Hand-over after the visit to the quadcopter maker.

They need a three-axis camera gimbal to hang under their small quadcopter. Their customers film with a GoPro HERO3 or HERO4, and the picture shakes and tilts with the aircraft. They plan on 20,000 a year.

**What it carries**
- One camera, 59 × 41 × 21 mm, 74 to 88 g, lens about 8 mm proud of the front.
- The camera gets power and returns video through its 10-contact mini-USB socket on the side. Its 30-pin port at the back is used too.

**What it must do**
- Keep the shot steady while the aircraft tilts up to 25° any way, from a level view to straight down.
- Take out heading swings of 25° to each side.
- Turn at 130°/s on every axis and hold within 0.05°.
- Keep working in 3 g manoeuvres.
- Keep rotor vibration, about 100 Hz and up, out of the picture.

**What it must survive**
- A 10 g landing.
- A firm 30 N push on the camera holder during handling.
- If whatever keeps the vibration out fails, the gimbal must stay on the aircraft.
- Fair-weather flying with take-off dust. No rain rating.

**What it must fit**
- Four M3 threads in a flat belly. Measured from the centre of a 24 mm round opening, the front pair is 43 mm apart and 8.5 mm ahead; the rear pair is 33 mm apart and 17.5 mm behind. The opening is free for 10 mm above the belly.
- One 8-pin lead of 1 mm pitch, arriving from behind, with 12 V, serial bus and video. Supply budget is 7.2 W in motion.
- At rest with the camera level: at most 110 mm wide, 85 mm deep and 105 mm high.
- At most 190 g without the camera.

It need not hold its position when the power is off.

# The design

**Travel and loads from the brief**

1. **Travel.** With the nose 25° down, a level shot needs 25° up at the pitch joint. With the nose 25° up, a shot straight down needs 115° down. I give pitch 45° up and 130° down, roll ±33° and yaw ±30°. Fixed stops stand 1° further out.
2. **Worst load.** I take the 30 N push near the holder's lower edge, 24 mm under the roll axis, where it has a long lever on the yaw joint. A 10 g landing puts only 12 N on the holder and camera (0.125 kg × 98 m/s²).

**Getting three axes under a flat belly**

3. **Order: yaw, roll, pitch.** With roll innermost, its drive would swing with the camera. That drive is 28 mm long. Set hard against the holder's back, it would reach 41 mm from the pitch axis, but the yaw cover hangs only 36 mm above that axis. It would strike when the camera looks down. So the roll drive stays behind the camera and doesn't pitch with it, and pitch, with the longest travel, comes last.
4. **Yaw motor in the belly opening.** Its can rises through the upper plate and stands 1 mm above the mounting face. A closed plate would push everything down by 3.5 mm plus running clearance.
5. **Length of the yaw arm.** On the roll stop at 34°, the camera's far corner is 44.5 mm out and up to 24.7 mm from the pitch axis. It rises to 44.5 × sin 34° + 24.7 × cos 34° = 45.4 mm above the roll axis. The lower plate's underside is at 45.7 mm. The tray's 0.3 mm of play uses up that gap, so the yaw arm must grow before release. The upper pitch stop keeps the camera body off the yaw cover.

**Balance before torque**

6. **Two zinc lids as counterweights.** The camera sits ahead of the yaw axis and, seen from the front, right of the roll axis. The roll cover lies behind and the pitch housing at the left, so both are zinc, about 2.5 times as dense as aluminium. The moving mass then lies within about 1 mm of the yaw and roll axes for cameras of 74 to 88 g. I take the same for pitch, which the lids don't balance. Both are estimates still to be tested. Separate weights would add pieces and screws.
7. **Direct drive.** At 3 g and 1 mm offset the joints need:

| Axis | Moving mass | Needed | Rated / peak |
|---|---|---|---|
| Yaw | 0.215 kg | 6.3 mN·m | 11 / 20 mN·m |
| Roll | 0.169 kg | 5.0 mN·m | 11 / 20 mN·m |
| Pitch | 0.125 kg | 3.7 mN·m | 10 / 12 mN·m |

   Gears aren't needed, and 0.02 mm of play at 10 mm radius would already be 0.11°. Twelve slots under fourteen poles give 84 small cogging steps a turn; nine under twelve would give 36 coarser ones. Peak current of 0.87 A through 12 ohms takes 10.4 V of the 12 V.

**Slim joints that survive a push**

8. **Bearings far apart.** Two small bearings in the 9.6 mm motor tube would stand about 8 mm apart. The push would load one with 30 × 78 / 7.7 = 304 N, against 108 N static. Instead, a small bearing sits at the top of the stator and a larger one beside the next link. At yaw they are 24 mm apart: 30 × 62 / 24 = 78 N on the small one and 108 N on the large one, rated 225 N. Roll sees 51 and 74 N, pitch 58 and 88 N. At the holder's free end the push gives pitch 30 × 71 / 20.9 = 102 N on the small one, with hardly any margin. A push also drives its joint onto the stop, which adds at least 30 × 24 / 7.6 = 95 N at pitch. The bearings' total must be worked out before release.
9. **Shafts and hubs.** Each 4 mm shaft is hardened 420 stainless. A flat turns the angle sensor and clocks the link's D-shaped bore. An M2.5 set screw stands in a notch 0.5 mm deep, so an eased screw still keeps the link on.
10. **Yaw arm.** Its beam is solid, 5 mm thick and 9 to 9.5 mm wide. At the ribbon's gutter the push gives 30 × 66 / 35 mm³ = 57 MPa. A380 yields near 160 MPa. The worst local spot is estimated at 100 MPa, still to be tested.

**Soft to the rotors, safe if torn**

11. **Four hollow silicone balls.** They stretch about 0.25 mm under the gimbal and camera, which puts the bounce near √(9810 / 0.25) / 2π = 32 Hz, well below 100 Hz. Solid buttons of the same size would be much stiffer.
12. **Two nylon pins through diagonal balls.** Their 11 mm heads and washers can't pass the 9 mm seats. They float with 1.5 mm of play, so they don't carry vibration in flight.

**Wires across joints that turn less than once**

13. **Ribbons.** No joint needs a slip ring. The pitch ribbon winds about three times round the holder's hub, so 175° of travel is shared over its length. Silicone sleeves line the slots beside the roll and pitch bearings, in the yaw arm's neck and under the motors.
14. **Electronics.** Each axis has its own driver board with a hollow-shaft angle sensor. The gyroscope is on the tray board, behind the camera. A 2 A fuse guards the supply, and a 1 A fuse guards the thinner ribbons.

**Holding the camera**

15. **Tray and bracket.** The camera lies in a rimmed tray under a bracket with two M2.5 screws. A foam pad presses it home with about 16 N, an estimate to be tested. At 10 g it pulls with 0.088 × 98 = 8.6 N.

**Making**

- Plates, yaw housing and cover, both arms, tray and bracket: A380 die castings, painted. At 20,000 a year, milling these thin shells from solid would waste machine time. Casting asks for draft and even walls, with 0.3 mm left on faces to be machined.
- Roll cover and pitch housing: zinc die castings, machined at rim and motor seat.
- Motor bases: turned 6061-T6, anodised. Rotor cans: turned free-cutting steel, plated.
- Shafts: turned, milled, hardened and ground.
- Balls: moulded silicone. Pins and washers: moulded PA6. Connector cover: moulded PC-ABS.
- Boards: FR4.
- Bought: stators, magnet rings, MF74ZZ and F684ZZ bearings, sensors, sockets, plugs, sleeves, foam and screws.

**Assembly and service**

1. Build each motor and screw it to its lid. Plug its lead with the board 20 mm off, then slide the board home.
2. Lay the roll and pitch ribbons in the roll arm and add the pitch drive.
3. Join the yaw arm and roll arm with the roll drive.
4. Screw the yaw drive to the lower plate, plug the yaw ribbon, then add the arms and yaw cover.
5. Lock the bare tray on its shaft, then fit its boards and connector cover.
6. Screw the upper plate, with balls and pins, to the aircraft. Hang the gimbal on the balls and snap on the washers.
7. Seat the camera, screw on the bracket and push in the video plug.

**Check against the brief**

- Size: met, 98 × 75 × 93 mm of 110 × 85 × 105, with the video ribbon's loop.
- Mass: met, about 171 of 190 g.
- Tilt, view and heading: met by the joint travel; tilted, a 25° swing takes about 28° of yaw's 30°.
- 130°/s: met on paper; the motor's back voltage is only 0.05 V.
- 3 g: met on paper at rated torque, if the 1 mm balance holds.
- 0.05° holding: to be tested.
- Vibration: to be tested.
- 7.2 W: 0.6 A in motion is an estimate that leaves nothing over. The shares of drives, boards and camera must be added up, then tested.
- 10 g landing: met on paper, straight down. If the two pins carried all 24 N, the lower plate's spokes would see 12 × 12.2 / 4.9 = 30 MPa.
- 30 N push: met on paper at the yaw arm and the lower plate's spokes, not yet shown for the bearings with a joint on its stop. The push puts 30 × 77 / 49 = 47 N on one side's two dampers. They give way until that side's pin takes nearly all of it. Slotted spokes of 2.9 mm³ would see 47 × 19 / 2.9 = 308 MPa, almost twice the yield, and a broken spoke no longer holds its pin. So the spokes are solid, and a web joins the front and rear spoke on each side. They see 47 × 24 / 9.8 = 115 MPa beside the yaw housing and 47 × 12.2 / 4.9 = 117 MPa where the web ends. The web is as thin as the plate, so it takes no room from the camera. The upper plate takes the same pull from the pin. Its 2.2 × 2.5 mm rib beside the front pin's cup would see 47 × 13 / 2.3 = 266 MPa alone, so the next rib's share must be worked out and both probably widened. The roll arm and the holder are still to be tested.
- Torn suspension: the pins hold the gimbal on paper, at 24 / 15 mm² = 1.6 MPa in a 10 g landing, where damp PA6 bears about 40; the snap of their washers is to be tested.
- Belly and lead: met. The holes match, the 18.6 mm can stands 1 mm into the 24 mm opening, and the 8-pin socket faces back.
- Camera: it fits the tray. The camera's power and video depend on the video plug, and a plug board clear outside the tray's rim, 2.7 mm from the camera, would leave half of the plug's 5.4 mm outside. So the board stands just above the rim, 0.6 mm from the camera, and the plug reaches 4.8 mm past the camera's side. Its contact is to be tested, as is that of the 30-pin plug, which stands 2.7 mm into the back port.
- Dust: bearing shields and narrow gaps only, to be tested.

Still open: the lens may just touch the yaw cover with all three joints on their stops; the longer yaw arm must clear it too. The two rear mounting screws can't be reached once the gimbal hangs, so it must come off its balls first, and the two locked washers must be cut off for that. New ones must be snapped on when it is hung again, or the pins hold nothing. So the washers need a catch that can be released and locked again.

design.py (build123d, millimetres) builds the pieces and their assembly, and ends with product, the parts list, where each made piece names the folder of its shop programs. Its other words: bodies: what moves as one, the first standing still; joins: how the copies of a body hold; joints: a tree, each at 0 in the pose drawn; flexible: thin and springy; cables: drawn only; order: each copy with the way it comes from, and how far; show: about six seconds of the product at work; stands: false if it is held, hung or bolted down; mounted: what a wall, door or bench holds; part_of: the larger machine; carries: the load of its use; yearly: how many are made in a year; spec: the ratings, loads, sizes and flows of such a product; drives: what moves each axis; tools: tool points with their payload; tolerances: datums, sizes and fits that matter, by piece. Part 1 of 3:

FILE: design.py
"""Three-axis brushless gimbal for a 59 x 41 x 21 action camera, hung under a quadcopter on four silicone balls."""
from functools import cache
from math import atan2, copysign, cos, degrees, hypot, radians, sin, sqrt, tan

from build123d import *


# Axes: yaw is upright through the origin, roll runs along y, pitch along x
EAR_TOP = 27.2  # the bracket's ears, from the tray's middle
AXIS_Z = EAR_TOP  # roll and pitch axes
PITCH_Y = -10.5
HEADROOM = 2.5  # added to the yaw arm, so that tray and camera clear the lower plate on the roll stop
PITCH_X, ROLL_Y, YAW_Z = -35, 27.7, AXIS_Z + 46.2 + HEADROOM  # the motor's side of each driver board
YAW_RANGE, ROLL_RANGE, PITCH_UP, PITCH_DOWN = 30, 33, 45, 130  # commanded travel
OVERRUN = 1  # the stops stand so far past the commanded range; the upper pitch stop too, which keeps the camera off the yaw cover

# Die castings
WALL, DRAFT, LONG_DRAFT, CORE_DRAFT = 1.2, 1.5, 1, 3
STOCK = 0.3  # left on the faces that are machined
CORNER, FLOOR_ROUND = 0.8, 0.5  # inside the castings
CROWN, SEAM = 0.5, 0.3  # rounds of their outer edges, and of those that run beside another piece
LEAD_IN, EDGE = 0.3, 0.2  # chamfers of bores, and of small turned pieces

# Screws and seats
M16, M2, M25, M3 = 1.6, 2, 2.5, 3
PITCHES = {M16: 0.35, M2: 0.4, M25: 0.45}
CLEAR = {M16: 1.8, M2: 2.2, M25: 2.7, M3: 3.4}
HEAD_SEAT = 3.5  # counterbore for an ISO 7045 M1.6 head
POST_SEAT, POST_D, POST_CAST, POST_GRIP, SEAT_DEPTH = 3.1, 3.07, 3.8, 0.8, 1  # posts round two of its screws locate each housing
POST_POSITION = 0.03  # the zone in which each post and each seat lies, so that both posts enter

# Hubs: a D-shaped bore clocks each link on its shaft, its nose stops on the output bearing's inner ring, and its set screw stands in a notch of the shaft
HUB_D, HUB_CORE, HUB_PILOT, HUB_FLAT, HUB_NOSE_D, HUB_NOSE = 9, 2.9, 3, 1.55, 5.6, 0.3
SET_SCREW_D, SET_SCREW_L, ACCESS_D = M25, 3, 3
SHAFT_NOTCH_L, SHAFT_NOTCH = 3.6, 0.5

# Motor, from its mounting face
CAN_D, CAN_FOOT, CAN_TOP, CAN_CHAMFER, CENTRE_HOLE = 18.6, 2.3, 11.8, 0.5, 1.4
BASE_D, BASE_T = 18, 2
VENTS, VENT_D, VENT_CIRCLE, VENT_DEPTH = 12, 2.5, 9.35, 0.8  # scallops in the base's rim, under the can
CAN_BORE, CAN_END, CAN_HOLE = 17, 1.5, 2.5
MAGNET_D, MAGNET_BORE, MAGNET_FOOT, MAGNET_TOP, MAGNET_LEDGE = 16.96, 15.2, 3.6, 9.4, 16
STATOR_D, STATOR_BORE, STATOR_FOOT, STACK, SLOTS = 14.8, 8.5, 4, 5, 12  # twelve slots under fourteen poles hardly cog
YOKE_D, TOOTH_W, SHOE_R, SHOE_GAP = 10.2, 1.2, 6.9, 1
COIL_IN, COIL_OUT, COIL_W, COIL_END = 5.2, 6.7, 2.7, 0.75
STEP_D, STEP_TOP, SHOULDER_D = 16, 2.8, 9.4
TUBE_D, TUBE_TOP, PILOT_SEAT, PILOT_L = 8.47, 8.7, 8.5, 0.9
MOTOR_CIRCLE, MOTOR_ANGLES = 6.2, (60, 180, 300)  # three screws, and the lead's slot at 0 degrees
# Each shaft runs in two bearings, far apart: a small one at the top of the stator, a large one beside the next link
BEARING_D, BEARING_W, FLANGE_D, FLANGE_T, RING_D, SHIELD_D = MOTOR_BEARING = 7, 2.5, 8.2, 0.6, 4.9, 6.2  # MF74ZZ, 108 N static
OUTPUT_D, OUTPUT_W, OUTPUT_FLANGE_D, OUTPUT_FLANGE_T, OUTPUT_RING_D, OUTPUT_SHIELD_D = OUTPUT_BEARING = 9, 4, 10.3, 1, 5.2, 7.9  # F684ZZ, 225 N static
SHIELD_SUNK = 0.15
BEARING_SEAT, OUTPUT_SEAT, BEARING_WALL, PAD_D = 7.02, 9.02, 2.6, 10.6  # the thin outer rings are bonded with retaining compound
SHAFT_D, JOURNAL_D, COLLAR_D, SPIGOT_D = 4, 3.98, 4.8, 2.53  # the journal slides through bearings and hubs, the spigot is pressed into the can
FLAT, FLAT_FROM = 1.5, -2.7  # for the sensor and the hub
SENSOR_W, SENSOR_BACK, SENSOR_T, SENSOR_ROTOR_D, SENSOR_PINS, SENSOR_PITCH = 11, 6, 2.1, 6, 7.6, 2.5  # Murata SV01: 333 degrees of track, centred with the flat toward its pins

# Driver board of roll and pitch, and the lids over it; x runs from the axis along the board's tail
BOARD_R, BOARD_L, BOARD_T, BOARD_CORNER = 9.8, 22.6, 1.2, 2
LID_H, BOX_H, BOX_FROM = 2.9, 6.5, 5.3  # the lid under the motor, and the pitch housing's box
BLISTER, BLISTER_H = (9.9, 23.4, 10.4), 4.9  # the roll cover's box: from, to, width
LOOP_ROOM, LOOP_END = 3.7, 20.3  # both boxes hold the loop of a motor's lead
POSTS, TAIL_SCREWS = [(10, 7.2), (10, -7.2)], [(20.2, 7.4), (20.2, -7.4)]
LID_ROOM, BOSS_R, LID_THREAD, POST_HOLE, SHAFT_HOLE = 1.6, 2.2, 3.1, 3.2, 4.8
BULK_CAP, BULK_ROOM = (15.1, 7), (4.4, 2.8, 1.9)  # the tallest part, 1.6 high, and the room over it in the roll cover
RIBBON_T, RIBBON_WAY = 0.2, 5.4  # the joints' ribbons are 3.5 wide at their ends and 2.8 between
SLOT_X, SLOT_W, SLEEVE_WALL = 6.3, 2, 0.4  # the ribbon's slot beside the roll and pitch output bearings, and its lining

# Damping unit
BALL_X, BALL_Y = 25.2, 24.5
TOP_Z, TOP_T, CUP_D, CUP_BORE, CUP_H = YAW_Z + 15.8, 2.5, 16, 12.8, 7.1
FRONT_WAIST, BACK_WAIST, SIDE_FILLET, RIB, BRIDGE, OPENING_D = 19.5, 16.8, 13, 2.2, 7, 22.6
MOUNT_HOLES = [(21.5, -8.5), (-21.5, -8.5), (16.5, 17.5), (-16.5, 17.5)]  # four M3 x 5 into the aircraft, whose shell has a hole over the yaw can
MOUNT_BOSS_R, MOUNT_BLEND, GUSSET = 3.1, 2.5, (20, 22, 8.6)  # gusset: x, y, radius
BALL_D = 14.6
BALL_WALL, BALL_BORE, LIP_D, LIP_T, SEAT_D, SEAT_T = 1.3, 6, 12.2, 1, 9, 1.1
PLATE_T, PLATE_WAIST, SPOKE_W = 2, 38, 7.4  # a web joins the two spokes of each side, out to the waist
PLATE_RELIEF, PLATE_WINDOW = 0.6, (-6.6, 9, 11)  # from, to, width
PLATE_SINK_D = 4.6  # countersink for ISO 10642 M2
PIN_D, PIN_HEAD_D, PIN_HEAD_T = 3.1, 11, 1
BARB_D, BARB_LAND, BARB_L, PIN_COLLAR = 4, 0.8, 2.4, 0.8  # the pin is solid; the washer's fingers close between its collar and its barb
PIN_PLAY = 1.5  # the head floats this far over its ball, which hangs 0.25 longer under load
WASHER_D, WASHER_T, WASHER_HUB, WASHER_HOLE, WASHER_ROOM = 11, 1, 6.2, 3.2, 4.1  # the hub sticks in the ball's neck
FINGER_TOP, FINGER_FOOT, FINGER_SLIT, HOOK_T = 6.4, 1.2, 1, 1  # four fingers stand up into the ball

# Yaw joint
YAW_R, YAW_BOARD_T, NOSE_X, NOSE_R, NOSE_BLEND = 11.3, 1, -11.2, 2.5, 2
YAW_LID_H, YAW_STEP_H, YAW_UPPER_R, YAW_SHOULDER, CUP_COVER_H, COVER_EDGE = 5, 3.1, 10.3, 1, 9.5, 0.6
YAW_L, YAW_CORNER, YAW_ROOM_R, YAW_ROOM_H = 28, 2.5, 9.2, 3.7
YAW_POSTS, YAW_TAIL_SCREWS = [(0, 8.6), (0, -8.6)], [(24.8, 8), (24.8, -8)]
PORT_W, PORT_H = 10.6, 3.2  # window for the 8-pin plug
COVER_WALL, COVER_BOSS_R, COVER_COUNTERBORE, COVER_NOTCH, COVER_SEAT = 1.5, 2.3, 3, 6.6, 3.2

# Yaw arm; x runs up from the roll axis, z back from the cover's face
ARM_R, ARM_DEPTH, ARM_TOP = 11.5, 6.7, 32 + HEADROOM
ARM_WALL = 1.25
BULGE_Y, BULGE_FROM, BULGE_SLOPE = -15, 18.5, 3.5
SPINE_FROM, SPINE_H = 15, 0.8  # the neck runs on down the arm's front as a rib
NECK_W, BEAM_T, BEAM_GAP, BEAM_FILLET, BEAM_ROUND = 10, 5, 1, 4, 3  # the ribbon is stuck on top of the solid beam
EYE_COLLAR_D, EYE_COLLAR, EYE_RELIEF_D, EYE_SCREW_TURN = 7.4, 1.4, 12.6, 45  # the relief clears the bearing's flange; the key reaches through the cover's notch
GUTTER_W, GUTTER_DEPTH, GUTTER_FROM = 4.8, 0.8, 14  # leads the ribbon into the neck
NECK_CORE, NECK_CORE_W, NECK_SLOT_W, SLEEVE_LIP = (-4.9, -1.9), 6.6, 2.5, 0.4  # and down the neck, whose sleeve stands over the gutter's edge
CORNER_SCREWS, COVER_BOSS, COVER_SINK, ARM_THREAD = [(ARM_TOP - 3.2, BULGE_Y + 3.2), (ARM_TOP - 3.2, ARM_R - 3.2)], 2.5, 1.3, 5
BOARD_GAP = 0.2  # the board is screwed to the cover and stands clear of the arm
POST_LEVEL = 0.01  # the cover's posts stand on their seats' floors, so that its screws clamp metal; tips and floors lie within this of their depth under the rim
ROLL_LUG = (6.4, 8.3, 2)  # the roll stop: radius from, to, height

# Roll arm, about the point where yaw and roll axes meet
FLANGE_FACE, ARM_FLANGE_T, BARREL_D, BARREL_END = PITCH_X + BOARD_T, 2.8, 18, -17.2
BARREL_BLEND = 0.65
BAND_H, BAND_IN_X, BAND_FRONT, BAND_BACK, BAND_BEND = 10, -25.5, 14.7, 20.2, 9.7
BAND_START, BAND_STRAIGHT = (-32, 11), -13
FLARE_FROM, FLARE_TO, FLARE_H = -24, -6, 15  # the band deepens toward the root
ARM_ROOM, SPOT_DEPTH, CHAMBER_D, CHAMBER_DEPTH, SENSOR_ROOM_D = 1.6, 0.5, 13.8, 6.9, 15.6
ROOT_D, ROOT_BACK, ROOT_SCREW_Y, ROOT_SCREW_LEAN = 20, 20.6, 17.5, -45  # the set screw leans into the quarter that the ribbon leaves free
CHANNEL_FROM, CHANNEL_TO, CHANNEL_WALL, CHANNEL_TOP, PASSAGE_TO = 2, -10.5, 1.1, 1.6, -5  # the ribbon's channel in the arm
WINDOW_X, WINDOW_L, WINDOW_FLOOR, PASSAGE_FLOOR = 15, 4, -5.5, -4.3
RECESS_R, ROLL_RECESS_R, RECESS_DEPTH = 8, 8.7, 2.3  # the arcs of the pitch and roll stops
LUG_W, PITCH_LUG = 3.2, (3, 7.6, 2.3)  # the pitch stop: radius from, to, height

# Tray; z runs forward from its floor, y up
TRAY_X, TRAY_Y = 15, -2.5
CAMERA, PLAY = (59, 41, 21), 0.3  # GoPro HERO3 and HERO4; the play on each side of the camera and of the boards
TRAY_CORNER, TRAY_BACK, RIM_H, RIM_T = 3, -1.5, 2.3, 1
TRAY_L, TRAY_W = (size + 2 * (PLAY + RIM_T) for size in CAMERA[:2])
HOLE_D, HOLE_PITCH, HOLE_COUNT, HOLE_Y = 3, 7.8, 8, 17.8
EAR_W, EAR_HOLE_Y, EAR_CHAMFER, EAR_BLEND, EAR_SINK, EAR_SINK_D = 6.6, 24.2, 1.6, 2, 1.2, 4.8
BACK_W, BACK_END, BACK_Z = 32.4, 29.8, -5  # the box behind the boards
CHEEK_X, CHEEK_T, CHEEK_FOOT = -31.9, 2.2, 12
HUB_SCREW = 1.5  # between the cheek and the ribbon's coil
MAIN_FROM, MAIN_TO, MAIN_W, MAIN_T, MAIN_Z, MAIN_CORNER = -28.9, 17.2, 31.2, 1, -0.5, 2
MAIN_SCREWS = [(x, y) for x in (-26.8, 15.2) for y in (-13.6, 13.6)]
TEST_PADS = [(-15.4, 14.2, 0), (-15.8, 12.4, 0), (-14.3, 12.5, 0), (-12.6, 12.5, 0), (-10.9, 12.5, 0), (-16.6, 10.8, 0), (-16.7, 9.1, 0), (-17, 5.6, 0), (-17, 3.5, 0),
             (6.2, 13.9, 90), (9.2, 14.1, 90), (10.6, 13, 90), (12.3, 14.1, 90), (12.3, 11.6, 0), (-11, -3.7, 0)]  # oblong gold pads in the tray board's copper: x, y, turn
TEST_PAD = (1.2, 0.8)
BAY_FROM, BAY_TO, BAY_W, BAY_SCREWS = 17.8, 28.4, 28, [(19.7, 12), (19.7, -12)]
CARRIER_Z, CARRIER_T, LID_T, BAY_BOSS_D = -2.5, 0.8, 1, 3.75
CARRIER_HOLES = [(19.7, 8.6), (19.7, -8.6)]  # spare holes beside the carrier's screws
DIP_FROM, DIP_W, DIP = 21.8, 22.4, 0.3  # the cover is sunk round the port
PORT_X, PORT_SHELL, PORT_TOP, PORT_FOOT, PORT_MOUTH = 23.8, (2.6, 21), 3.5, (3.6, 22), (0.8, 17.5)  # the camera's 30-pin port
WINDOW_Z, WINDOW_DEPTH, BAY_PASSAGE = (-2, 2.2), 4, 10
BRACKET_W, BRACKET_T, LEG_T, FOOT_TOP, FOOT_SLOPE, GROOVE = 6, 1.5, 1.3, 7.4, 11.2, (3.6, 37, 0.2)
PAD_W, PAD_L, PAD_T, PAD_SQUEEZE = 5, 36, 1, 0.35  # foam in the bracket, which presses the camera home with about 16 N
WAFER_D, WAFER_T, WAFER_L = 3.2, 0.3, 5
BRACKET_SCREW_L, BRACKET_HEAD_D, BRACKET_HEAD_T, FOOT_THREAD = 6.3, 4.5, 1.2, 4.4
CAMERA_Z = MAIN_Z + MAIN_T + WAFER_T  # the camera's back rests on the screw heads

# Video plug
PLUG_X, PLUG_T, PLUG_FROM, PLUG_TO, PLUG_LOW, PLUG_HIGH = 30.1, 0.8, 2.8, 14.5, -17.2, -3.8  # the board stands above the tray's rim, close to the camera
USB_Y, USB_Z, USB_W, USB_T, USB_L, USB_SHEET = -11, 11.5, 6.8, 3, 5.4, 0.3  # USB mini-B plug, at the standard's sizes
LOOP_Y, LOOP_W, LOOP_R, LOOP_LAP = -8.6, 5, 2.4, 3
NOTCH_FROM, NOTCH_W, NOTCH_FLOOR = 22.6, 8, -2.2  # the video ribbon's socket is reached from behind

# Sockets: (x, y, turn) on their boards; unturned, the mouth faces -y
WAY_PITCH, SOCKET_DEEP, SOCKET_H, SOCKET_ENDS, SOCKET_SLOT = 0.5, 3.2, 1, 2, (0.4, 0.6)  # flip-lock sockets for ribbons of 0.5 pitch, drawn shut
RIBBON_WAYS, CARRIER_WAYS, VIDEO_WAYS = 6, 16, 9
DRIVER_SOCKETS, MOTOR_SOCKET = [(15.1, 6.6, 0), (15.1, -6.6, 180)], (9.2, 0, 90)
YAW_SOCKET, YAW_MOTOR_SOCKET = (6, 2.4, 270), (10.8, 0, 90)
TRAY_SOCKET, TRAY_OUTLET, CARRIER_SOCKET, VIDEO_SOCKET = (-22, 0, 90), (13.4, 0, 270), (20, 0, 270), (25.9, LOOP_Y, 90)
INLET, INLET_W, INLET_H, INLET_SPAN, INLET_MOUTH = (24.4, 0, 90), 10, 2.9, (-2.6, 1.7), (9, 1.8)  # JST SM08B-SRSS-TB, for the aircraft's 8-pin lead

# Frames of the joints: z points to the motor, x along the board's tail
YAW = Plane((0, 0, YAW_Z), x_dir=(0, 1, 0), z_dir=(0, 0, 1)).location
ROLL = Plane((0, ROLL_Y, AXIS_Z), x_dir=(0, 0, 1), z_dir=(0, 1, 0)).location
PITCH_END = Plane((PITCH_X, PITCH_Y, 0), x_dir=(0, 1, 0), z_dir=(-1, 0, 0)).location
ROOT_END = Plane((0, ROOT_BACK, 0), x_dir=(0, 0, 1), z_dir=(0, 1, 0)).location
ROLL_ARM = Pos(0, 0, AXIS_Z)
PITCH = ROLL_ARM * PITCH_END
TRAY = Plane((TRAY_X, TRAY_Y, AXIS_Z), x_dir=(1, 0, 0), z_dir=(0, -1, 0)).location
HUB_Z = TRAY_Y - PITCH_Y
CHEEK = Plane((CHEEK_X, 0, HUB_Z), x_dir=(0, 0, 1), z_dir=(-1, 0, 0)).location
PLUG = Plane((PLUG_X, 0, 0), x_dir=(0, 0, -1), z_dir=(1, 0, 0)).location
FLIP = Rot(180, 0, 0)

PLATE_TOP = YAW_Z - YAW_BOARD_T
PLATE_BOTTOM = PLATE_TOP - PLATE_T
BALL_H = TOP_Z - CUP_H - PLATE_TOP
NECK_H = SEAT_T + LIP_T  # of a ball, with its lip
PIN_L = BALL_H + 2 * NECK_H + PIN_PLAY - FINGER_TOP  # from under the head to the washer's fingers
BALLS = [(-BALL_X, -BALL_Y), (BALL_X, -BALL_Y), (BALL_X, BALL_Y), (-BALL_X, BALL_Y)]
SEATS = [(y, -x) for x, y in BALLS]  # the balls in the yaw joint's frame
BEAM_TOP = PLATE_BOTTOM - BEAM_GAP - AXIS_Z
EYE = Plane((BEAM_TOP, 0, -ROLL_Y), x_dir=(0, 0, 1), z_dir=(1, 0, 0)).location  # on the yaw arm; x runs back along the beam
EYE_FOOT = BEAM_GAP - CUP_COVER_H + BEARING_WALL + OUTPUT_FLANGE_T  # the eye's nose, from the beam's top
EYE_SCREW_Z, NECK_FLOOR = (EYE_FOOT + HUB_NOSE) / 2, ARM_TOP - ARM_WALL - 0.35 - BEAM_TOP
NECK_Z = sum(NECK_CORE) / 2
BARREL_MOUTH = Plane((BARREL_END, PITCH_Y, 0), x_dir=(0, -1, 0), z_dir=(1, 0, 0)).location  # on the roll arm; x points forward, y down
BULKHEAD = PITCH_X - BARREL_END + CHAMBER_DEPTH  # its face toward the tray, in the pitch joint's frame
HUB_L = TRAY_X + CHEEK_X - BARREL_END + CHAMBER_DEPTH - OUTPUT_FLANGE_T  # the tray's hub
ROOT_NOSE = ROLL_Y - ARM_DEPTH - OUTPUT_FLANGE_T - ROOT_BACK  # the roll arm's hub, from the root's face
ROLL_POST = BOARD_T + BOARD_GAP + POST_GRIP
BRACKET_FRONT = CAMERA_Z + CAMERA[2] + PAD_T - PAD_SQUEEZE + BRACKET_T
MOTOR_SCREWS = [(MOTOR_CIRCLE * cos(radians(a)), MOTOR_CIRCLE * sin(radians(a))) for a in MOTOR_ANGLES]
COVER_SCREWS = [*YAW_POSTS, (NOSE_X, 0)]
EYE_SCREW = Rot(0, 0, EYE_SCREW_TURN) * Pos(0, 0, EYE_SCREW_Z) * Rot(0, 90, 0)  # from the beam's top; z points out along the set screw
ROOT_SCREW = Pos(0, ROOT_SCREW_Y) * Rot(0, ROOT_SCREW_LEAN, 0)  # on the roll arm, likewise
PITCH_SCREW_X = TRAY_X + CHEEK_X - HUB_SCREW
FLATS = [Rot(0, 0, EYE_SCREW_TURN - 180), Rot(0, 0, 180 + ROOT_SCREW_LEAN), Rot(0, 0, -90)]  # each shaft's flat faces its set screw
HUBS = {  # the mouth of each hub's bore in its link, and the bore's length
    "yaw": (EYE * Pos(0, 0, EYE_COLLAR) * FLATS[0], EYE_COLLAR - EYE_FOOT),
    "roll": (ROOT_END * Pos(0, 0, ROOT_NOSE) * FLATS[1], ROOT_BACK + ROOT_NOSE - BAND_FRONT),
    "pitch": (CHEEK * Pos(0, 0, HUB_L) * Rot(0, 0, 180) * FLATS[2], HUB_L + CHEEK_T),
}
SHAFT_REACH = {  # from the motor's mounting face to the shaft's tip
    "yaw": YAW_Z + YAW_LID_H - (PLATE_BOTTOM - BEAM_GAP + EYE_FOOT - OUTPUT_W),
    "roll": ROLL_Y + LID_H - BAND_FRONT,
    "pitch": TRAY_X + CHEEK_X + CHEEK_T - LEAD_IN - PITCH_X + LID_H,
}
NOTCH_REACH = {  # and to the middle of its notch
    "yaw": YAW_Z + YAW_LID_H - (PLATE_BOTTOM - BEAM_GAP + EYE_SCREW_Z),
    "roll": ROLL_Y + LID_H - ROOT_SCREW_Y,
    "pitch": PITCH_SCREW_X - PITCH_X + LID_H,
}
UP, DOWN = (Align.CENTER, Align.CENTER, Align.MIN), (Align.CENTER, Align.CENTER, Align.MAX)
FROM_AXIS = (Align.MIN, Align.CENTER)


# Features that the pieces share


def drafted(outline, foot, top, lean=DRAFT):
    """The outline raised or sunk from z = foot to z = top, its walls leaning in by lean degrees."""
    with BuildPart() as prism:
        extrude(outline, amount=abs(top - foot), dir=(0, 0, 1))
        if lean:
            draft([face for face in prism.faces() if abs(face.normal_at().Z) < 0.5], Plane.XY, lean)
    return Pos(0, 0, foot) * (prism.part if top > foot else prism.part.mirror(Plane.XY))


def crowned(outline, foot, top, radius=CROWN, lean=DRAFT):
    """The drafted outline, rounded where its walls meet its top."""
    with BuildPart() as body:
        add(drafted(outline, foot, top, lean))
        fillet(body.edges().group_by(Axis.Z)[-1 if top > foot else 0], radius)
    return body.part


def cored(outline, mouth, floor, lean=CORE_DRAFT):
    """A pocket's core."""
    return crowned(outline, mouth, floor, FLOOR_ROUND, lean)


def both_ways(outline, half):
    """The outline drafted up and down from a parting at z = 0."""
    return drafted(outline, 0, half, LONG_DRAFT) + drafted(outline, 0, -half, LONG_DRAFT)


def corners(sketch):
    """The vertices at which an outline kinks."""
    found = []
    for vertex in sketch.vertices():
        ways = [edge.tangent_at(end) for edge in sketch.edges() for end in (0, 1) if (edge.position_at(end) - Vector(vertex)).length < 1e-4]
        if len(ways) == 2 and abs(ways[0].dot(ways[1])) < 0.999:
            found.append(vertex)
    return found


def disc(d):
    with BuildSketch() as sketch:
        Circle(d / 2)
    return sketch.sketch


def panel(x0, x1, width, corner=0, y=0):
    with BuildSketch() as sketch:
        with Locations((x0, y)):
            Rectangle(x1 - x0, width, align=FROM_AXIS)
        if corner:
            fillet(sketch.vertices(), corner)
    return sketch.sketch


def tab(radius, length, corner):
    """Round about the axis, with a tail along x."""
    with BuildSketch() as sketch:
        Circle(radius)
        Rectangle(length, 2 * radius, align=FROM_AXIS)
        if corner:
            fillet(sketch.vertices().group_by(Axis.X)[-1], corner)
    return sketch.sketch


def rounds(places, radius):
    with BuildSketch() as sketch:
        with Locations(*places):
            Circle(radius)
    return sketch.sketch


def lobes(side, corner, radius):
    """Screw bosses that run into the side wall, or into a corner."""
    with BuildSketch() as sketch:
        for x, y in side:
            with Locations((x, y + copysign(radius, y))):
                SlotCenterToCenter(2 * radius, 2 * radius, rotation=90)
        for x, y in corner:
            with Locations((x + copysign(radius, x), y + copysign(radius, y))):
                RectangleRounded(4 * radius, 4 * radius, radius)
    return sketch.sketch


def room(outline, bosses, corner=CORNER):
    """A cored pocket round its bosses."""
    with BuildSketch() as sketch:
        add(outline)
        add(bosses, mode=Mode.SUBTRACT)
        fillet(corners(sketch), corner)
    return sketch.sketch


def turned(*points):
    """A solid of revolution about z through (diameter, z) points."""
    with BuildPart() as part:
        with BuildSketch(Plane.XZ):
            with BuildLine():
                Polyline(*[(d / 2, z) for d, z in points], close=True)
            make_face()
        revolve(axis=Axis.Z)
    return part.part


def drill_depth(d, thread):
    return thread + 1.5 * PITCHES[d] + 0.05


@cache
def tapped(d, thread):
    """A blind tapped hole down from z = 0, with the drill's run-out and 140 degree point."""
    core, depth = d - PITCHES[d], drill_depth(d, thread)
    return turned((0, 3), (d, 3), (d, -thread), (core, -thread), (core, -depth), (0, -depth - core / 2 * tan(radians(20))))


@cache
def seat(d, depth):
    """A bore down from z = 0 with a lead-in chamfer."""
    return turned((0, 0), (d + 2 * LEAD_IN, 0), (d, -LEAD_IN), (d, -depth), (0, -depth))


def flatted(flat):
    """The shaft's section, with its flat toward -x."""
    with BuildSketch() as sketch:
        Circle(SHAFT_D / 2)
        with Locations((-flat, 0)):
            Rectangle(SHAFT_D, SHAFT_D, align=(Align.MAX, Align.CENTER), mode=Mode.SUBTRACT)
    return sketch.sketch


def hub_bore(joint):
    """The broached bore of a link's hub, with its lead-in."""
    place, length = HUBS[joint]
    mouth = SHAFT_D + 2 * LEAD_IN
    with BuildPart() as part:
        extrude(flatted(HUB_FLAT), amount=length + 1, dir=(0, 0, -1))
        add(turned((0, 0), (mouth, 0), (0, -mouth / 2)))
    return place * part.part


def output_seat():
    """The seat of an output bearing, whose flange lies on z = 0."""
    with BuildPart() as part:
        Cylinder(PAD_D / 2 + 0.1, 1, align=UP)
        add(seat(OUTPUT_SEAT, BEARING_WALL + STOCK))
    return part.part


def cast_posts(places, length):
    """Stubs under a lid's rim, from which its posts are milled."""
    return [Pos(x, y) * drafted(disc(POST_CAST), -STOCK, -length - STOCK, CORE_DRAFT) for x, y in places]


def rim_cut(places, length):
    """What the mill takes off under z = 0: all but the posts."""
    with BuildPart() as part:
        Box(100, 100, 5, align=DOWN)
        with Locations(*places):
            add(turned((0, 0), (POST_D, 0), (POST_D, EDGE - length), (POST_D - 2 * EDGE, -length), (0, -length)), mode=Mode.SUBTRACT)
    return part.part


def ribbon_slot(x=SLOT_X, width=SLOT_W):
    with BuildSketch() as sketch:
        with Locations((x, 0)):
            SlotOverall(RIBBON_WAY, width, rotation=90)
    return sketch.sketch


def motor_seat(height):
    """The pilot bore, three screw holes and the lead's slot in a lid of that height."""
    with BuildPart() as part:
        with Locations((0, 0, height)):
            Cylinder(BOARD_R - 0.3, 1, align=UP)
            add(seat(PILOT_SEAT, 2))
            with Locations(*MOTOR_SCREWS):
                Cylinder(CLEAR[M16] / 2, 2, align=DOWN)
            add(drafted(ribbon_slot(MOTOR_CIRCLE), 0, -2, 0))
    return part.part


def stop_lug(inner, outer, height):
    """A square-sided lug on +x, which runs in a stop's arc."""
    with BuildPart() as part:
        with BuildSketch():
            add(panel(inner, outer + 1, LUG_W))
            Circle(outer, mode=Mode.INTERSECT)
        extrude(amount=height)
    return part.part


def stop_arc(radius, middle, swing, half_width):
    """What a stop of that half width sweeps, swing degrees to each side of middle."""
    with BuildSketch() as sketch:
        with BuildLine():
            rim = [Vector(3 * radius, 0).rotate(Axis.Z, middle + k * swing / 2) for k in range(-2, 3)]
            Polyline((0, 0), *rim, close=True)
        make_face()
        for side in (-1, 1):
            Rectangle(3 * radius, 2 * half_width, rotation=middle + side * swing, align=FROM_AXIS)
        Circle(radius, mode=Mode.INTERSECT)
    return sketch.sketch


# Damping unit


def waist(depth, side):
    """Centre and radius of the arc that touches two cups and passes depth from the middle."""
    rise, cup = BALL_Y - depth, CUP_D / 2
    radius = (BALL_X**2 + rise**2 - cup**2) / (2 * (cup + rise))
    return (0, side * (depth + radius)), radius


def star(inset):
    """The upper plate's outline between its cups, drawn in by inset."""
    cup, slant = CUP_D / 2, CUP_D / 2 / sqrt(2)
    arcs = [waist(FRONT_WAIST, -1), waist(BACK_WAIST, 1)]
    apex = BALL_X - BALL_Y + 2 * slant - inset * sqrt(2)
    touch = [Vector(BALL_X, y) + (Vector(centre) - Vector(BALL_X, y)).normalized() * (cup - inset) for y, (centre, _) in zip((-BALL_Y, BALL_Y), arcs)]
    flank = (cup - inset) / sqrt(2)
    with BuildSketch() as sketch:
        with BuildLine():
            FilletPolyline((BALL_X + flank, flank - BALL_Y), (apex, 0), (BALL_X + flank, BALL_Y - flank), radius=SIDE_FILLET + inset)
            ThreePointArc((BALL_X + flank, BALL_Y - flank), (BALL_X, BALL_Y + cup - inset), touch[1])
            ThreePointArc((BALL_X + flank, flank - BALL_Y), (BALL_X, inset - BALL_Y - cup), touch[0])
            mirror(about=Plane.YZ)
            for point, y in zip(touch, (inset - FRONT_WAIST, BACK_WAIST - inset)):
                ThreePointArc(point, (0, y), (-point.X, point.Y))
        make_face()
    return sketch.sketch


@cache
def cast_upper_plate():
    with BuildSketch() as outline:
        add(star(0))
        with Locations(*MOUNT_HOLES):
            Circle(MOUNT_BOSS_R)
        fillet(corners(outline), MOUNT_BLEND)
    with BuildSketch() as windows:
        add(star(RIB))
        Circle(OPENING_D / 2 + RIB - 0.2, mode=Mode.SUBTRACT)
        Rectangle(BRIDGE, 4 * BALL_Y, mode=Mode.SUBTRACT)
        Rectangle(4 * BALL_X, BRIDGE, mode=Mode.SUBTRACT)
        with Locations(*BALLS):
            Circle(CUP_D / 2 + 0.2, mode=Mode.SUBTRACT)
        add(rounds(MOUNT_HOLES[:2], MOUNT_BOSS_R), mode=Mode.SUBTRACT)
        add(rounds([(GUSSET[0], GUSSET[1]), (-GUSSET[0], GUSSET[1])], GUSSET[2]), mode=Mode.SUBTRACT)
        fillet(corners(windows), CORNER)
    with BuildPart() as part:
        add(drafted(outline.sketch, 0, -TOP_T))
        add([drafted(window, -TOP_T, 0, CORE_DRAFT) for window in windows.sketch.faces()], mode=Mode.SUBTRACT)
        add(drafted(disc(OPENING_D), -TOP_T, 0), mode=Mode.SUBTRACT)
        with Locations(*BALLS):
            add(crowned(disc(CUP_D - 2 * TOP_T * tan(radians(DRAFT)) - 0.04), -TOP_T, -CUP_H))
            add(drafted(disc(CUP_BORE), 0, SEAT_T - CUP_H, DRAFT), mode=Mode.SUBTRACT)
            Cylinder(SEAT_D / 2, CUP_H, align=DOWN, mode=Mode.SUBTRACT)
        with Locations(*MOUNT_HOLES):
            Cylinder(CLEAR[M3] / 2, TOP_T, align=DOWN, mode=Mode.SUBTRACT)
    return part.part


def make_upper_plate():
    return cast_upper_plate()


def make_damping_ball():
    half, neck = BALL_H / 2, BALL_H / 2 + SEAT_T
    outer, inner = BALL_D / 2, BALL_D / 2 - BALL_WALL
    shoulder = half - BALL_WALL
    with BuildPart() as part:
        with BuildSketch(Plane.XZ):
            with BuildLine():
                skin, hollow = (sqrt(outer**2 - half**2), half), (sqrt(inner**2 - shoulder**2), shoulder)
                RadiusArc(skin, (outer, 0), outer)
                Polyline(skin, (SEAT_D / 2, half), (SEAT_D / 2, neck), (LIP_D / 2, neck), (LIP_D / 2, neck + LIP_T / 2), (LIP_D / 2 - LIP_T / 2, neck + LIP_T),
                         (BALL_BORE / 2, neck + LIP_T), (BALL_BORE / 2, shoulder), hollow)
                RadiusArc(hollow, (inner, 0), inner)
                mirror(about=Plane.XZ)
            make_face()
        revolve(axis=Axis.Z)
    return part.part


def make_anti_drop_pin():
    barb = -PIN_L - HOOK_T - 0.15
    return turned((0, PIN_HEAD_T), (PIN_HEAD_D - 0.6, PIN_HEAD_T), (PIN_HEAD_D, 0), (PIN_D + 1, 0), (PIN_D, -0.5), (PIN_D, PIN_COLLAR + 0.5 - PIN_L), (BARB_D, PIN_COLLAR - PIN_L),
                  (BARB_D, -PIN_L), (PIN_D, -PIN_L), (PIN_D, barb), (BARB_D, barb), (BARB_D, barb - BARB_LAND), (PIN_D - 0.5, barb - BARB_L), (0, barb - BARB_L))


def make_locking_washer():
    """The flange's seat is z = 0."""
    hook = FINGER_TOP - HOOK_T
    with BuildPart() as part:
        add(turned((WASHER_ROOM + EDGE, -WASHER_T), (WASHER_D - 0.6, -WASHER_T), (WASHER_D, 0), (WASHER_HUB, 0), (WASHER_HUB - 0.15, FINGER_TOP - LEAD_IN),
                   (WASHER_HUB - 0.15 - 2 * LEAD_IN, FINGER_TOP), (WASHER_HOLE + 2 * EDGE, FINGER_TOP), (WASHER_HOLE, FINGER_TOP - EDGE), (WASHER_HOLE, hook), (WASHER_ROOM, hook)))
        fillet([edge for edge in part.edges().filter_by(GeomType.CIRCLE) if round(2 * edge.radius, 2) == WASHER_HUB], WASHER_T / 4)
        add(finger_slits(), mode=Mode.SUBTRACT)
    return part.part


def finger_slits():
    with BuildPart() as part:
        for plane in (Plane.XZ, Plane.YZ):
            with BuildSketch(plane) as slit:
                half = [(FINGER_SLIT / 2, FINGER_FOOT), (FINGER_SLIT / 2 + (FINGER_TOP - FINGER_FOOT) * tan(radians(LONG_DRAFT)), FINGER_TOP)]
                Polygon(*half, *[(-x, z) for x, z in reversed(half)], align=None)
                fillet(slit.vertices().group_by(Axis.Y)[0], 0.4)
            extrude(amount=WASHER_D / 2, both=True)
    return part.part


def yaw_outline(tail=True):
    """Round, with the screw's nose in front and the board's tail behind."""
    with BuildSketch() as sketch:
        add(tab(YAW_R, YAW_L, YAW_CORNER) if tail else disc(2 * YAW_R))
        with Locations((NOSE_X, 0)):
            Circle(NOSE_R)
        fillet(corners(sketch), NOSE_BLEND)
    return sketch.sketch


def yaw_room():
    return room(tab(YAW_ROOM_R, YAW_L - 2, 0), rounds(YAW_POSTS, BOSS_R) + lobes([], YAW_TAIL_SCREWS, BOSS_R))


@cache
def cast_lower_plate():
    with BuildSketch() as outline:
        add(yaw_outline())
        reach = PLATE_WAIST / 2 / BALL_X
        for side in (-reach, reach):
            Polygon((0, 0), (side * BALL_Y, side * BALL_X), (-side * BALL_Y, side * BALL_X), align=None)
        for x, y in SEATS:
            Rectangle(hypot(x, y), SPOKE_W, rotation=degrees(atan2(y, x)), align=FROM_AXIS)
        with Locations(*SEATS):
            Circle(CUP_D / 2)
        fillet(corners(outline), 1.5)
    with BuildPart() as part:
        add(crowned(outline.sketch, STOCK, -PLATE_T, SEAM))
        add(drafted(panel(*PLATE_WINDOW, 2), -PLATE_T, STOCK, CORE_DRAFT), mode=Mode.SUBTRACT)
        add(drafted(yaw_room(), STOCK, -PLATE_RELIEF, CORE_DRAFT), mode=Mode.SUBTRACT)
        with Locations(*SEATS):
            Cylinder(SEAT_D / 2, 2 * PLATE_T, mode=Mode.SUBTRACT)
            add(drafted(disc(CUP_BORE), -PLATE_T, -SEAT_T, CORE_DRAFT), mode=Mode.SUBTRACT)
    return part.part


def make_lower_plate():
    with BuildPart() as part:
        add(cast_lower_plate())
        split(bisect_by=Plane.XY, keep=Keep.BOTTOM)
        with Locations(Plane.XY.offset(-PLATE_T).location * FLIP):
            with Locations(*YAW_POSTS):
                Hole(POST_SEAT / 2)
            with Locations((NOSE_X, 0)):
                Hole(CLEAR[M16] / 2)
            with Locations(*YAW_TAIL_SCREWS):
                CounterSinkHole(CLEAR[M2] / 2, PLATE_SINK_D / 2, counter_sink_angle=90)
    return part.part


# Yaw joint


@cache
def cast_yaw_housing():
    with BuildPart() as part:
        add(crowned(yaw_outline(), -STOCK, YAW_STEP_H, SEAM))
        add(crowned(tab(YAW_UPPER_R, YAW_L - 0.8, YAW_CORNER), YAW_STEP_H, YAW_LID_H, YAW_SHOULDER))
        add(drafted(disc(BASE_D), YAW_LID_H, YAW_LID_H + STOCK))
        add(cored(yaw_room(), -STOCK, YAW_ROOM_H), mode=Mode.SUBTRACT)
        add(cast_posts(YAW_POSTS, YAW_BOARD_T + POST_GRIP))
    return part.part


def make_yaw_housing():
    with BuildPart() as part:
        add(cast_yaw_housing())
        add(rim_cut(YAW_POSTS, YAW_BOARD_T + POST_GRIP), mode=Mode.SUBTRACT)
        add(motor_seat(YAW_LID_H), mode=Mode.SUBTRACT)
        with Locations((YAW_L, 0)):
            Box(5, PORT_W, PORT_H, align=UP, mode=Mode.SUBTRACT)
        with Locations((NOSE_X, 0)):
            Hole(M16 / 2)
        with Locations(*[Pos(x, y) * FLIP for x, y in YAW_POSTS]):
            add(tapped(M16, LID_THREAD), mode=Mode.SUBTRACT)
        with Locations(*YAW_TAIL_SCREWS):
            Cylinder(M2 / 2, YAW_LID_H, align=UP, mode=Mode.SUBTRACT)
    return part.part


def cover_notch():
    """What the yaw arm sweeps; its two ends are the yaw stops."""
    return stop_arc(2 * YAW_R, 0, YAW_RANGE + OVERRUN, HUB_D / 2 + 0.2)


@cache
def cast_yaw_cover():
    floor = BEARING_WALL - CUP_COVER_H
    with BuildPart() as part:
        add(crowned(yaw_outline(tail=False), STOCK, -CUP_COVER_H, COVER_EDGE))
        add(cored(room(disc(2 * (YAW_R - COVER_WALL)), rounds(COVER_SCREWS, COVER_BOSS_R), 1), STOCK, floor, 2), mode=Mode.SUBTRACT)
        add(drafted(disc(PAD_D), floor, floor + STOCK, CORE_DRAFT))
        add([post.mirror(Plane.XY) for post in cast_posts(YAW_POSTS, POST_GRIP)])
    return part.part


def make_yaw_cover():
    with BuildPart() as part:
        add(cast_yaw_cover())
        add(FLIP * rim_cut(YAW_POSTS, POST_GRIP), mode=Mode.SUBTRACT)
        extrude(cover_notch(), amount=COVER_NOTCH, dir=(0, 0, -1), mode=Mode.SUBTRACT)
        add(Pos(0, 0, BEARING_WALL - CUP_COVER_H) * output_seat(), mode=Mode.SUBTRACT)
        with Locations(*[Pos(x, y, -CUP_COVER_H) * FLIP for x, y in COVER_SCREWS]):
            CounterBoreHole(CLEAR[M16] / 2, COVER_SEAT / 2, COVER_COUNTERBORE)
    return part.part


# Roll joint


def pocket_outline(inset=0, neck=False):
    r, top, wide = ARM_R - inset, ARM_TOP - inset, BULGE_Y + inset
    shift = inset * tan(radians(22.5))
    with BuildSketch() as sketch:
        with BuildLine():
            Polyline((0, r), (top, r), (top, wide), (BULGE_FROM + shift, wide), (BULGE_FROM - BULGE_SLOPE + shift, -r), (0, -r))
            ThreePointArc((0, -r), (-r, 0), (0, r))
        make_face()
        if neck:
            Rectangle(BEAM_TOP + 1, NECK_W, align=FROM_AXIS)
        if not inset:
            fillet(corners(sketch), 2)
    return sketch.sketch


@cache
def cast_yaw_arm():
    floor, reach, front = ARM_WALL - ARM_DEPTH, ROLL_Y - ARM_DEPTH + 0.5, -ARM_DEPTH - SPINE_H
    foot = BEAM_TOP - BEAM_T - STOCK / 2
    under = foot - reach * tan(radians(LONG_DRAFT))
    with BuildSketch() as plan:
        Circle(HUB_D / 2)
        Polygon((0, HUB_D / 2), (0, -HUB_D / 2), (reach, 0.25 - NECK_W / 2), (reach, NECK_W / 2 - 0.25), align=None)
    with BuildPart() as beam:
        with BuildSketch(Plane.XZ) as side:
            Polygon((BEAM_TOP, -ROLL_Y - HUB_D), (BEAM_TOP, 0.5 - ARM_DEPTH), (SPINE_FROM - SPINE_H - 0.5, 0.5 - ARM_DEPTH), (SPINE_FROM, front),
                    (under, front), (foot + HUB_D * tan(radians(LONG_DRAFT)), -ROLL_Y - HUB_D), align=None)
            fillet(side.vertices().sort_by_distance((under, front, 0))[0], BEAM_FILLET)
        extrude(amount=NECK_W, both=True)
        add(EYE * drafted(plan.sketch, 0, -BEAM_TOP, 0), mode=Mode.INTERSECT)
    with BuildPart() as pocket:
        add(cored(room(pocket_outline(ARM_WALL), lobes([], CORNER_SCREWS, BOSS_R), 1), STOCK, floor))
        add(drafted(panel(-2 * ARM_R, POSTS[0][0], 4 * ARM_R), floor, BEARING_WALL - ARM_DEPTH, CORE_DRAFT), mode=Mode.SUBTRACT)
        for x, y in POSTS:
            add(drafted(panel(x - BOSS_R - 0.2, x + BOSS_R + 0.2, 12, BOSS_R + 0.1, y=y + copysign(6 - BOSS_R - 0.2, y)), floor, -BOARD_T - BOARD_GAP, CORE_DRAFT), mode=Mode.SUBTRACT)
    with BuildPart() as part:
        add(crowned(pocket_outline(neck=True), STOCK, -ARM_DEPTH))
        add(beam.part)
        with BuildSketch(Plane.XZ) as crown:
            with Locations((BEAM_TOP, STOCK)):
                Rectangle(4 * BEAM_T, 2 * ROLL_Y, align=(Align.CENTER, Align.MAX))
            with Locations((BEAM_TOP, STOCK)):
                RectangleRounded(ARM_TOP, 4 * ROLL_Y, BEAM_ROUND, align=(Align.MAX, Align.MAX), mode=Mode.SUBTRACT)
        extrude(amount=NECK_W, both=True, mode=Mode.SUBTRACT)
        add(pocket.part, mode=Mode.SUBTRACT)
        add(Pos(0, 0, -ARM_DEPTH) * Rot(0, 0, 90) * FLIP * stop_lug(*ROLL_LUG))
        add(drafted(disc(PAD_D), -ARM_DEPTH, -ARM_DEPTH - STOCK))
        with Locations(*POSTS):
            add(drafted(disc(2 * BOSS_R - 0.2), -BOARD_T - BOARD_GAP, STOCK - BOARD_T - BOARD_GAP))
        add(EYE * drafted(disc(EYE_COLLAR_D), 0, EYE_COLLAR))
        add(EYE * cored(panel(GUTTER_FROM, ROLL_Y + NECK_CORE[0] + 1, GUTTER_W, 1), 0, -GUTTER_DEPTH), mode=Mode.SUBTRACT)
        add(EYE * drafted(panel(ROLL_Y + NECK_CORE[0], ROLL_Y + NECK_CORE[1], NECK_CORE_W, 1), 0, ARM_TOP - BEAM_TOP, DRAFT), mode=Mode.SUBTRACT)
        add(EYE * drafted(disc(HUB_CORE), EYE_COLLAR, WALL - BEAM_T, CORE_DRAFT), mode=Mode.SUBTRACT)
    return part.part


def make_yaw_arm():
    boss = -BOARD_T - BOARD_GAP
    with BuildPart() as part:
        add(cast_yaw_arm())
        split(bisect_by=Plane.XY, keep=Keep.BOTTOM)
        with Locations(*[(x, y, boss) for x, y in POSTS]):
            Cylinder(BOSS_R, 1, align=UP, mode=Mode.SUBTRACT)
            Cylinder(POST_SEAT / 2, POST_GRIP, align=DOWN, mode=Mode.SUBTRACT)
        with Locations(*POSTS, *CORNER_SCREWS):
            add(tapped(M16, ARM_THREAD), mode=Mode.SUBTRACT)
        add(Pos(0, 0, -ARM_DEPTH) * FLIP * output_seat(), mode=Mode.SUBTRACT)
        add(drafted(ribbon_slot(), -2, -ARM_DEPTH, 0), mode=Mode.SUBTRACT)
        with Locations(EYE * Pos(0, 0, EYE_FOOT)):
            add(turned((0, 0), (HUB_NOSE_D, 0), (HUB_NOSE_D, HUB_NOSE), (EYE_RELIEF_D, HUB_NOSE), (EYE_RELIEF_D, -1), (0, -1)), mode=Mode.SUBTRACT)
        add(hub_bore("yaw"), mode=Mode.SUBTRACT)
        add(EYE * drafted(neck_slot(), 0, NECK_FLOOR, 0), mode=Mode.SUBTRACT)
        with Locations(EYE * EYE_SCREW):
            Cylinder(SET_SCREW_D / 2, HUB_D, align=UP, mode=Mode.SUBTRACT)
    return part.part


def neck_slot():
    return ribbon_slot(ROLL_Y + NECK_Z, NECK_SLOT_W)


@cache
def cast_roll_cover():
    start, end, width = BLISTER
    with BuildSketch() as bosses:
        add(lobes(POSTS + TAIL_SCREWS, CORNER_SCREWS, COVER_BOSS))
        add(panel(POSTS[1][0], TAIL_SCREWS[1][0] + COVER_BOSS, 10, y=-BOARD_R - 5))
    with BuildPart() as part:
        add(crowned(pocket_outline(), -STOCK, LID_H))
        add(drafted(disc(BASE_D), LID_H, LID_H + STOCK))
        add(crowned(panel(*BLISTER, BOARD_CORNER), LID_H, BLISTER_H))
        add(cored(room(pocket_outline(ARM_WALL), bosses.sketch), -STOCK, LID_ROOM), mode=Mode.SUBTRACT)
        add(cored(panel(start + WALL, end - WALL, width - 2 * WALL, 1), LID_ROOM, LOOP_ROOM), mode=Mode.SUBTRACT)
        add(Pos(*BULK_CAP) * cored(panel(-BULK_ROOM[0] / 2, BULK_ROOM[0] / 2, BULK_ROOM[1], CORNER), 0, BULK_ROOM[2]), mode=Mode.SUBTRACT)
        add(cast_posts(POSTS, ROLL_POST))
    return part.part


def make_roll_cover():
    with BuildPart() as part:
        add(cast_roll_cover())
        add(rim_cut(POSTS, ROLL_POST), mode=Mode.SUBTRACT)
        add(motor_seat(LID_H), mode=Mode.SUBTRACT)
        with Locations(*[(x, y, LID_H) for x, y in POSTS + CORNER_SCREWS]):
            CounterBoreHole(CLEAR[M16] / 2, HEAD_SEAT / 2, COVER_SINK)
        with Locations(*TAIL_SCREWS):
            Cylinder(M16 / 2, LID_H, align=UP, mode=Mode.SUBTRACT)
    return part.part


# Pitch joint


def board_room():
    return room(tab(BOARD_R - WALL, BOARD_L - WALL, 0), lobes(POSTS, TAIL_SCREWS, BOSS_R))


def band(inset):
    """The roll arm in plan, from the pitch flange to the root, drawn in by inset."""
    run, rise = BAND_STRAIGHT - BAND_START[0], BAND_BACK - BAND_START[1]
    radius = (run**2 + rise**2) / (2 * rise)
    with BuildSketch() as sketch:
        with Locations((BAND_STRAIGHT, BAND_BACK - radius)):
            Circle(radius - inset)
        add(panel(BAND_STRAIGHT, 0, 2 * (BAND_BACK - inset)))
        add(panel(BAND_START[0], 0, 2 * BAND_BACK, y=BAND_BACK + PITCH_Y + CHAMBER_D / 2), mode=Mode.INTERSECT)
        with Locations((BAND_IN_X - inset, BAND_FRONT + inset)):
            RectangleRounded(60, 60, BAND_BEND + inset, align=(Align.MIN, Align.MAX), mode=Mode.SUBTRACT)
    return sketch.sketch


def chamber(depth, recess):
    """The room in which a ribbon winds round a hub, with the arc for the stop at its mouth."""
    with BuildPart() as part:
        add(cored(disc(CHAMBER_D), 0, -depth, 2))
        add(drafted(recess, 0, -RECESS_DEPTH, 0))
    return part.part

@cache
def cast_roll_arm():
    flange_in = FLANGE_FACE + ARM_FLANGE_T
    with BuildPart() as flange:
        add(PITCH_END * drafted(tab(BOARD_R, BOARD_L + 1, BOARD_CORNER + 1), STOCK - BOARD_T, -BOARD_T - 2 * ARM_FLANGE_T, 0))
        add(both_ways(panel(PITCH_X - 1, flange_in, 60, y=PITCH_Y + BOARD_L - 30), BOARD_R + 1), mode=Mode.INTERSECT)
    with BuildPart() as root:
        add(ROOT_END * drafted(disc(ROOT_D), STOCK, -ROOT_D / 2, 0))
        add(both_ways(panel(-ROOT_D, ROOT_D, ROOT_D, y=BAND_FRONT - 0.1 + ROOT_D / 2), ROOT_D), mode=Mode.INTERSECT)
    with BuildSketch() as channel:
        add(band(CHANNEL_WALL))
        add(panel(flange_in + 0.6, CHANNEL_TO, 40, y=CHANNEL_FROM + 20), mode=Mode.INTERSECT)
        fillet(corners(channel), CORNER)
    with BuildPart() as arm:
        with BuildSketch(Plane.XZ):
            half = [(PITCH_X, BAND_H / 2), (FLARE_FROM, BAND_H / 2), (FLARE_TO, FLARE_H / 2), (0, FLARE_H / 2)]
            Polygon(*[(x, -z) for x, z in half], *reversed(half), align=None)
        extrude(amount=2 * BAND_BACK, both=True)
        add(both_ways(band(0), FLARE_H), mode=Mode.INTERSECT)
    foot, collar = flange_in - 0.2 - BARREL_END, 2 * BOARD_R - 0.2
    with BuildPart() as barrel:
        add(turned((0, 0), (BARREL_D, 0), (BARREL_D, foot), (collar, foot), (collar, foot - 1), (0, foot - 1)))
        for z, radius in ((0, SEAM), (foot, BARREL_BLEND)):
            fillet(barrel.edges().filter_by(GeomType.CIRCLE).sort_by_distance((BARREL_D / 2, 0, z))[0], radius)
    pitch_arc = stop_arc(RECESS_R, (PITCH_DOWN - PITCH_UP) / 2, (PITCH_DOWN + PITCH_UP) / 2 + OVERRUN, LUG_W / 2)
    roll_arc = stop_arc(ROLL_RECESS_R, 90, ROLL_RANGE + OVERRUN, LUG_W / 2)
    depth = ROOT_BACK + STOCK - BAND_FRONT - WALL
    with BuildPart() as part:
        add([flange.part, root.part, arm.part, BARREL_MOUTH * barrel.part])
        add(cored(channel.sketch, -FLARE_H / 2, CHANNEL_TOP), mode=Mode.SUBTRACT)
        add(PITCH_END * drafted(board_room(), STOCK - BOARD_T, -BOARD_T - ARM_ROOM + 0.1, CORE_DRAFT), mode=Mode.SUBTRACT)
        add(PITCH_END * cored(disc(SENSOR_ROOM_D), -BOARD_T, BULKHEAD + BEARING_WALL, 2), mode=Mode.SUBTRACT)
        add(BARREL_MOUTH * chamber(CHAMBER_DEPTH, pitch_arc), mode=Mode.SUBTRACT)
        add(PITCH_END * drafted(disc(PAD_D), BULKHEAD, BULKHEAD - STOCK))
        add(ROOT_END * Pos(0, 0, STOCK) * chamber(depth, roll_arc), mode=Mode.SUBTRACT)
        add(ROOT_END * drafted(disc(HUB_D), STOCK - depth, ROOT_NOSE - HUB_NOSE, 2))
        add(ROOT_END * drafted(disc(HUB_NOSE_D), ROOT_NOSE - HUB_NOSE, ROOT_NOSE + STOCK))
        add(ROOT_END * cored(disc(HUB_CORE), ROOT_NOSE + STOCK, STOCK - depth), mode=Mode.SUBTRACT)
    return part.part


def arm_window():
    return panel(WINDOW_X - WINDOW_L / 2, WINDOW_X + WINDOW_L / 2, RIBBON_WAY, 1.1)


def root_passage():
    return panel(-RIBBON_WAY / 2, RIBBON_WAY / 2, PASSAGE_TO - CHANNEL_TO + 2, 1.6, y=(PASSAGE_TO + CHANNEL_TO) / 2 - 1)


def key_notch():
    """In the underside of the barrel's mouth, for the tray's set screw."""
    with BuildSketch() as sketch:
        with Locations((0, BARREL_D / 2)):
            SlotOverall(BARREL_D / 2, ACCESS_D, rotation=90)
    return sketch.sketch


def make_roll_arm():
    with BuildPart() as part:
        add(cast_roll_arm())
        with Locations(PITCH_END * Pos(0, 0, -BOARD_T)):
            Box(60, 60, 1, align=UP, mode=Mode.SUBTRACT)
            with Locations(*POSTS):
                Cylinder(POST_SEAT / 2, SEAT_DEPTH, align=DOWN, mode=Mode.SUBTRACT)
            with Locations(*POSTS, *TAIL_SCREWS):
                Cylinder(CLEAR[M16] / 2, ARM_FLANGE_T, align=DOWN, mode=Mode.SUBTRACT)
            with Locations(*[(x, y, SPOT_DEPTH - ARM_FLANGE_T) for x, y in POSTS + TAIL_SCREWS]):
                Cylinder(HEAD_SEAT / 2, 1, align=DOWN, mode=Mode.SUBTRACT)
        add(PITCH_END * Pos(0, 0, BULKHEAD) * FLIP * output_seat(), mode=Mode.SUBTRACT)
        add(PITCH_END * drafted(ribbon_slot(), -BOARD_T, BULKHEAD - 1, 0), mode=Mode.SUBTRACT)
        add(BARREL_MOUTH * drafted(key_notch(), 0, -ACCESS_D, 0), mode=Mode.SUBTRACT)
        add(PITCH_END * drafted(arm_window(), -BOARD_T, WINDOW_FLOOR, 0), mode=Mode.SUBTRACT)
        with Locations(ROOT_END):
            Box(30, 30, 1, align=UP, mode=Mode.SUBTRACT)
        with Locations(HUBS["roll"][0]):
            Cylinder(HUB_D / 2, 1, align=UP, mode=Mode.SUBTRACT)
        add(hub_bore("roll"), mode=Mode.SUBTRACT)
        add(ROOT_END * drafted(root_passage(), 0, PASSAGE_FLOOR, 0), mode=Mode.SUBTRACT)
        with Locations(ROOT_SCREW):
            Cylinder(SET_SCREW_D / 2, ROOT_D, align=UP, mode=Mode.SUBTRACT)
        with Locations(ROOT_SCREW * Pos(0, 0, HUB_D / 2 + 0.5)):
            Cylinder(ACCESS_D / 2, ROOT_D, align=UP, mode=Mode.SUBTRACT)
    return part.part


def motor_bay(more):
    """The part of the pitch housing's outline that is cut down for the motor."""
    with BuildSketch() as sketch:
        Circle(BOARD_R + more)
        add(panel(-20, BOX_FROM + more, 40))
        fillet(corners(sketch), CORNER)
    return sketch.sketch


@cache
def cast_pitch_housing():
    with BuildPart() as pocket:
        add(cored(board_room(), -STOCK, LOOP_ROOM))
        add(drafted(motor_bay(WALL + 0.3), BOX_H, LID_ROOM, CORE_DRAFT), mode=Mode.SUBTRACT)
    with BuildSketch() as box:
        add(tab(BOARD_R, BOARD_L, BOARD_CORNER))
        add(motor_bay(-(BOX_H + STOCK) * tan(radians(DRAFT))), mode=Mode.SUBTRACT)
    with BuildPart() as part:
        add(crowned(tab(BOARD_R, BOARD_L, BOARD_CORNER), -STOCK, LID_H))
        add(crowned(box.sketch, -STOCK, BOX_H))
        add(drafted(disc(BASE_D), LID_H, LID_H + STOCK))
        add(pocket.part, mode=Mode.SUBTRACT)
        add(cast_posts(POSTS, BOARD_T + POST_GRIP))
    return part.part


def make_pitch_housing():
    with BuildPart() as part:
        add(cast_pitch_housing())
        add(rim_cut(POSTS, BOARD_T + POST_GRIP), mode=Mode.SUBTRACT)
        add(motor_seat(LID_H), mode=Mode.SUBTRACT)
        with Locations(*[Pos(x, y) * FLIP for x, y in POSTS + TAIL_SCREWS]):
            add(tapped(M16, LID_THREAD), mode=Mode.SUBTRACT)
    return part.part


# Camera tray


def ear_outline(width, top):
    with BuildSketch() as sketch:
        Rectangle(width, 2 * top)
        chamfer(sketch.vertices(), EAR_CHAMFER)
    return sketch.sketch


def tray_room():
    return room(panel(MAIN_FROM + 0.4, MAIN_TO - 1, MAIN_W - 2), lobes([], MAIN_SCREWS, BOSS_R))
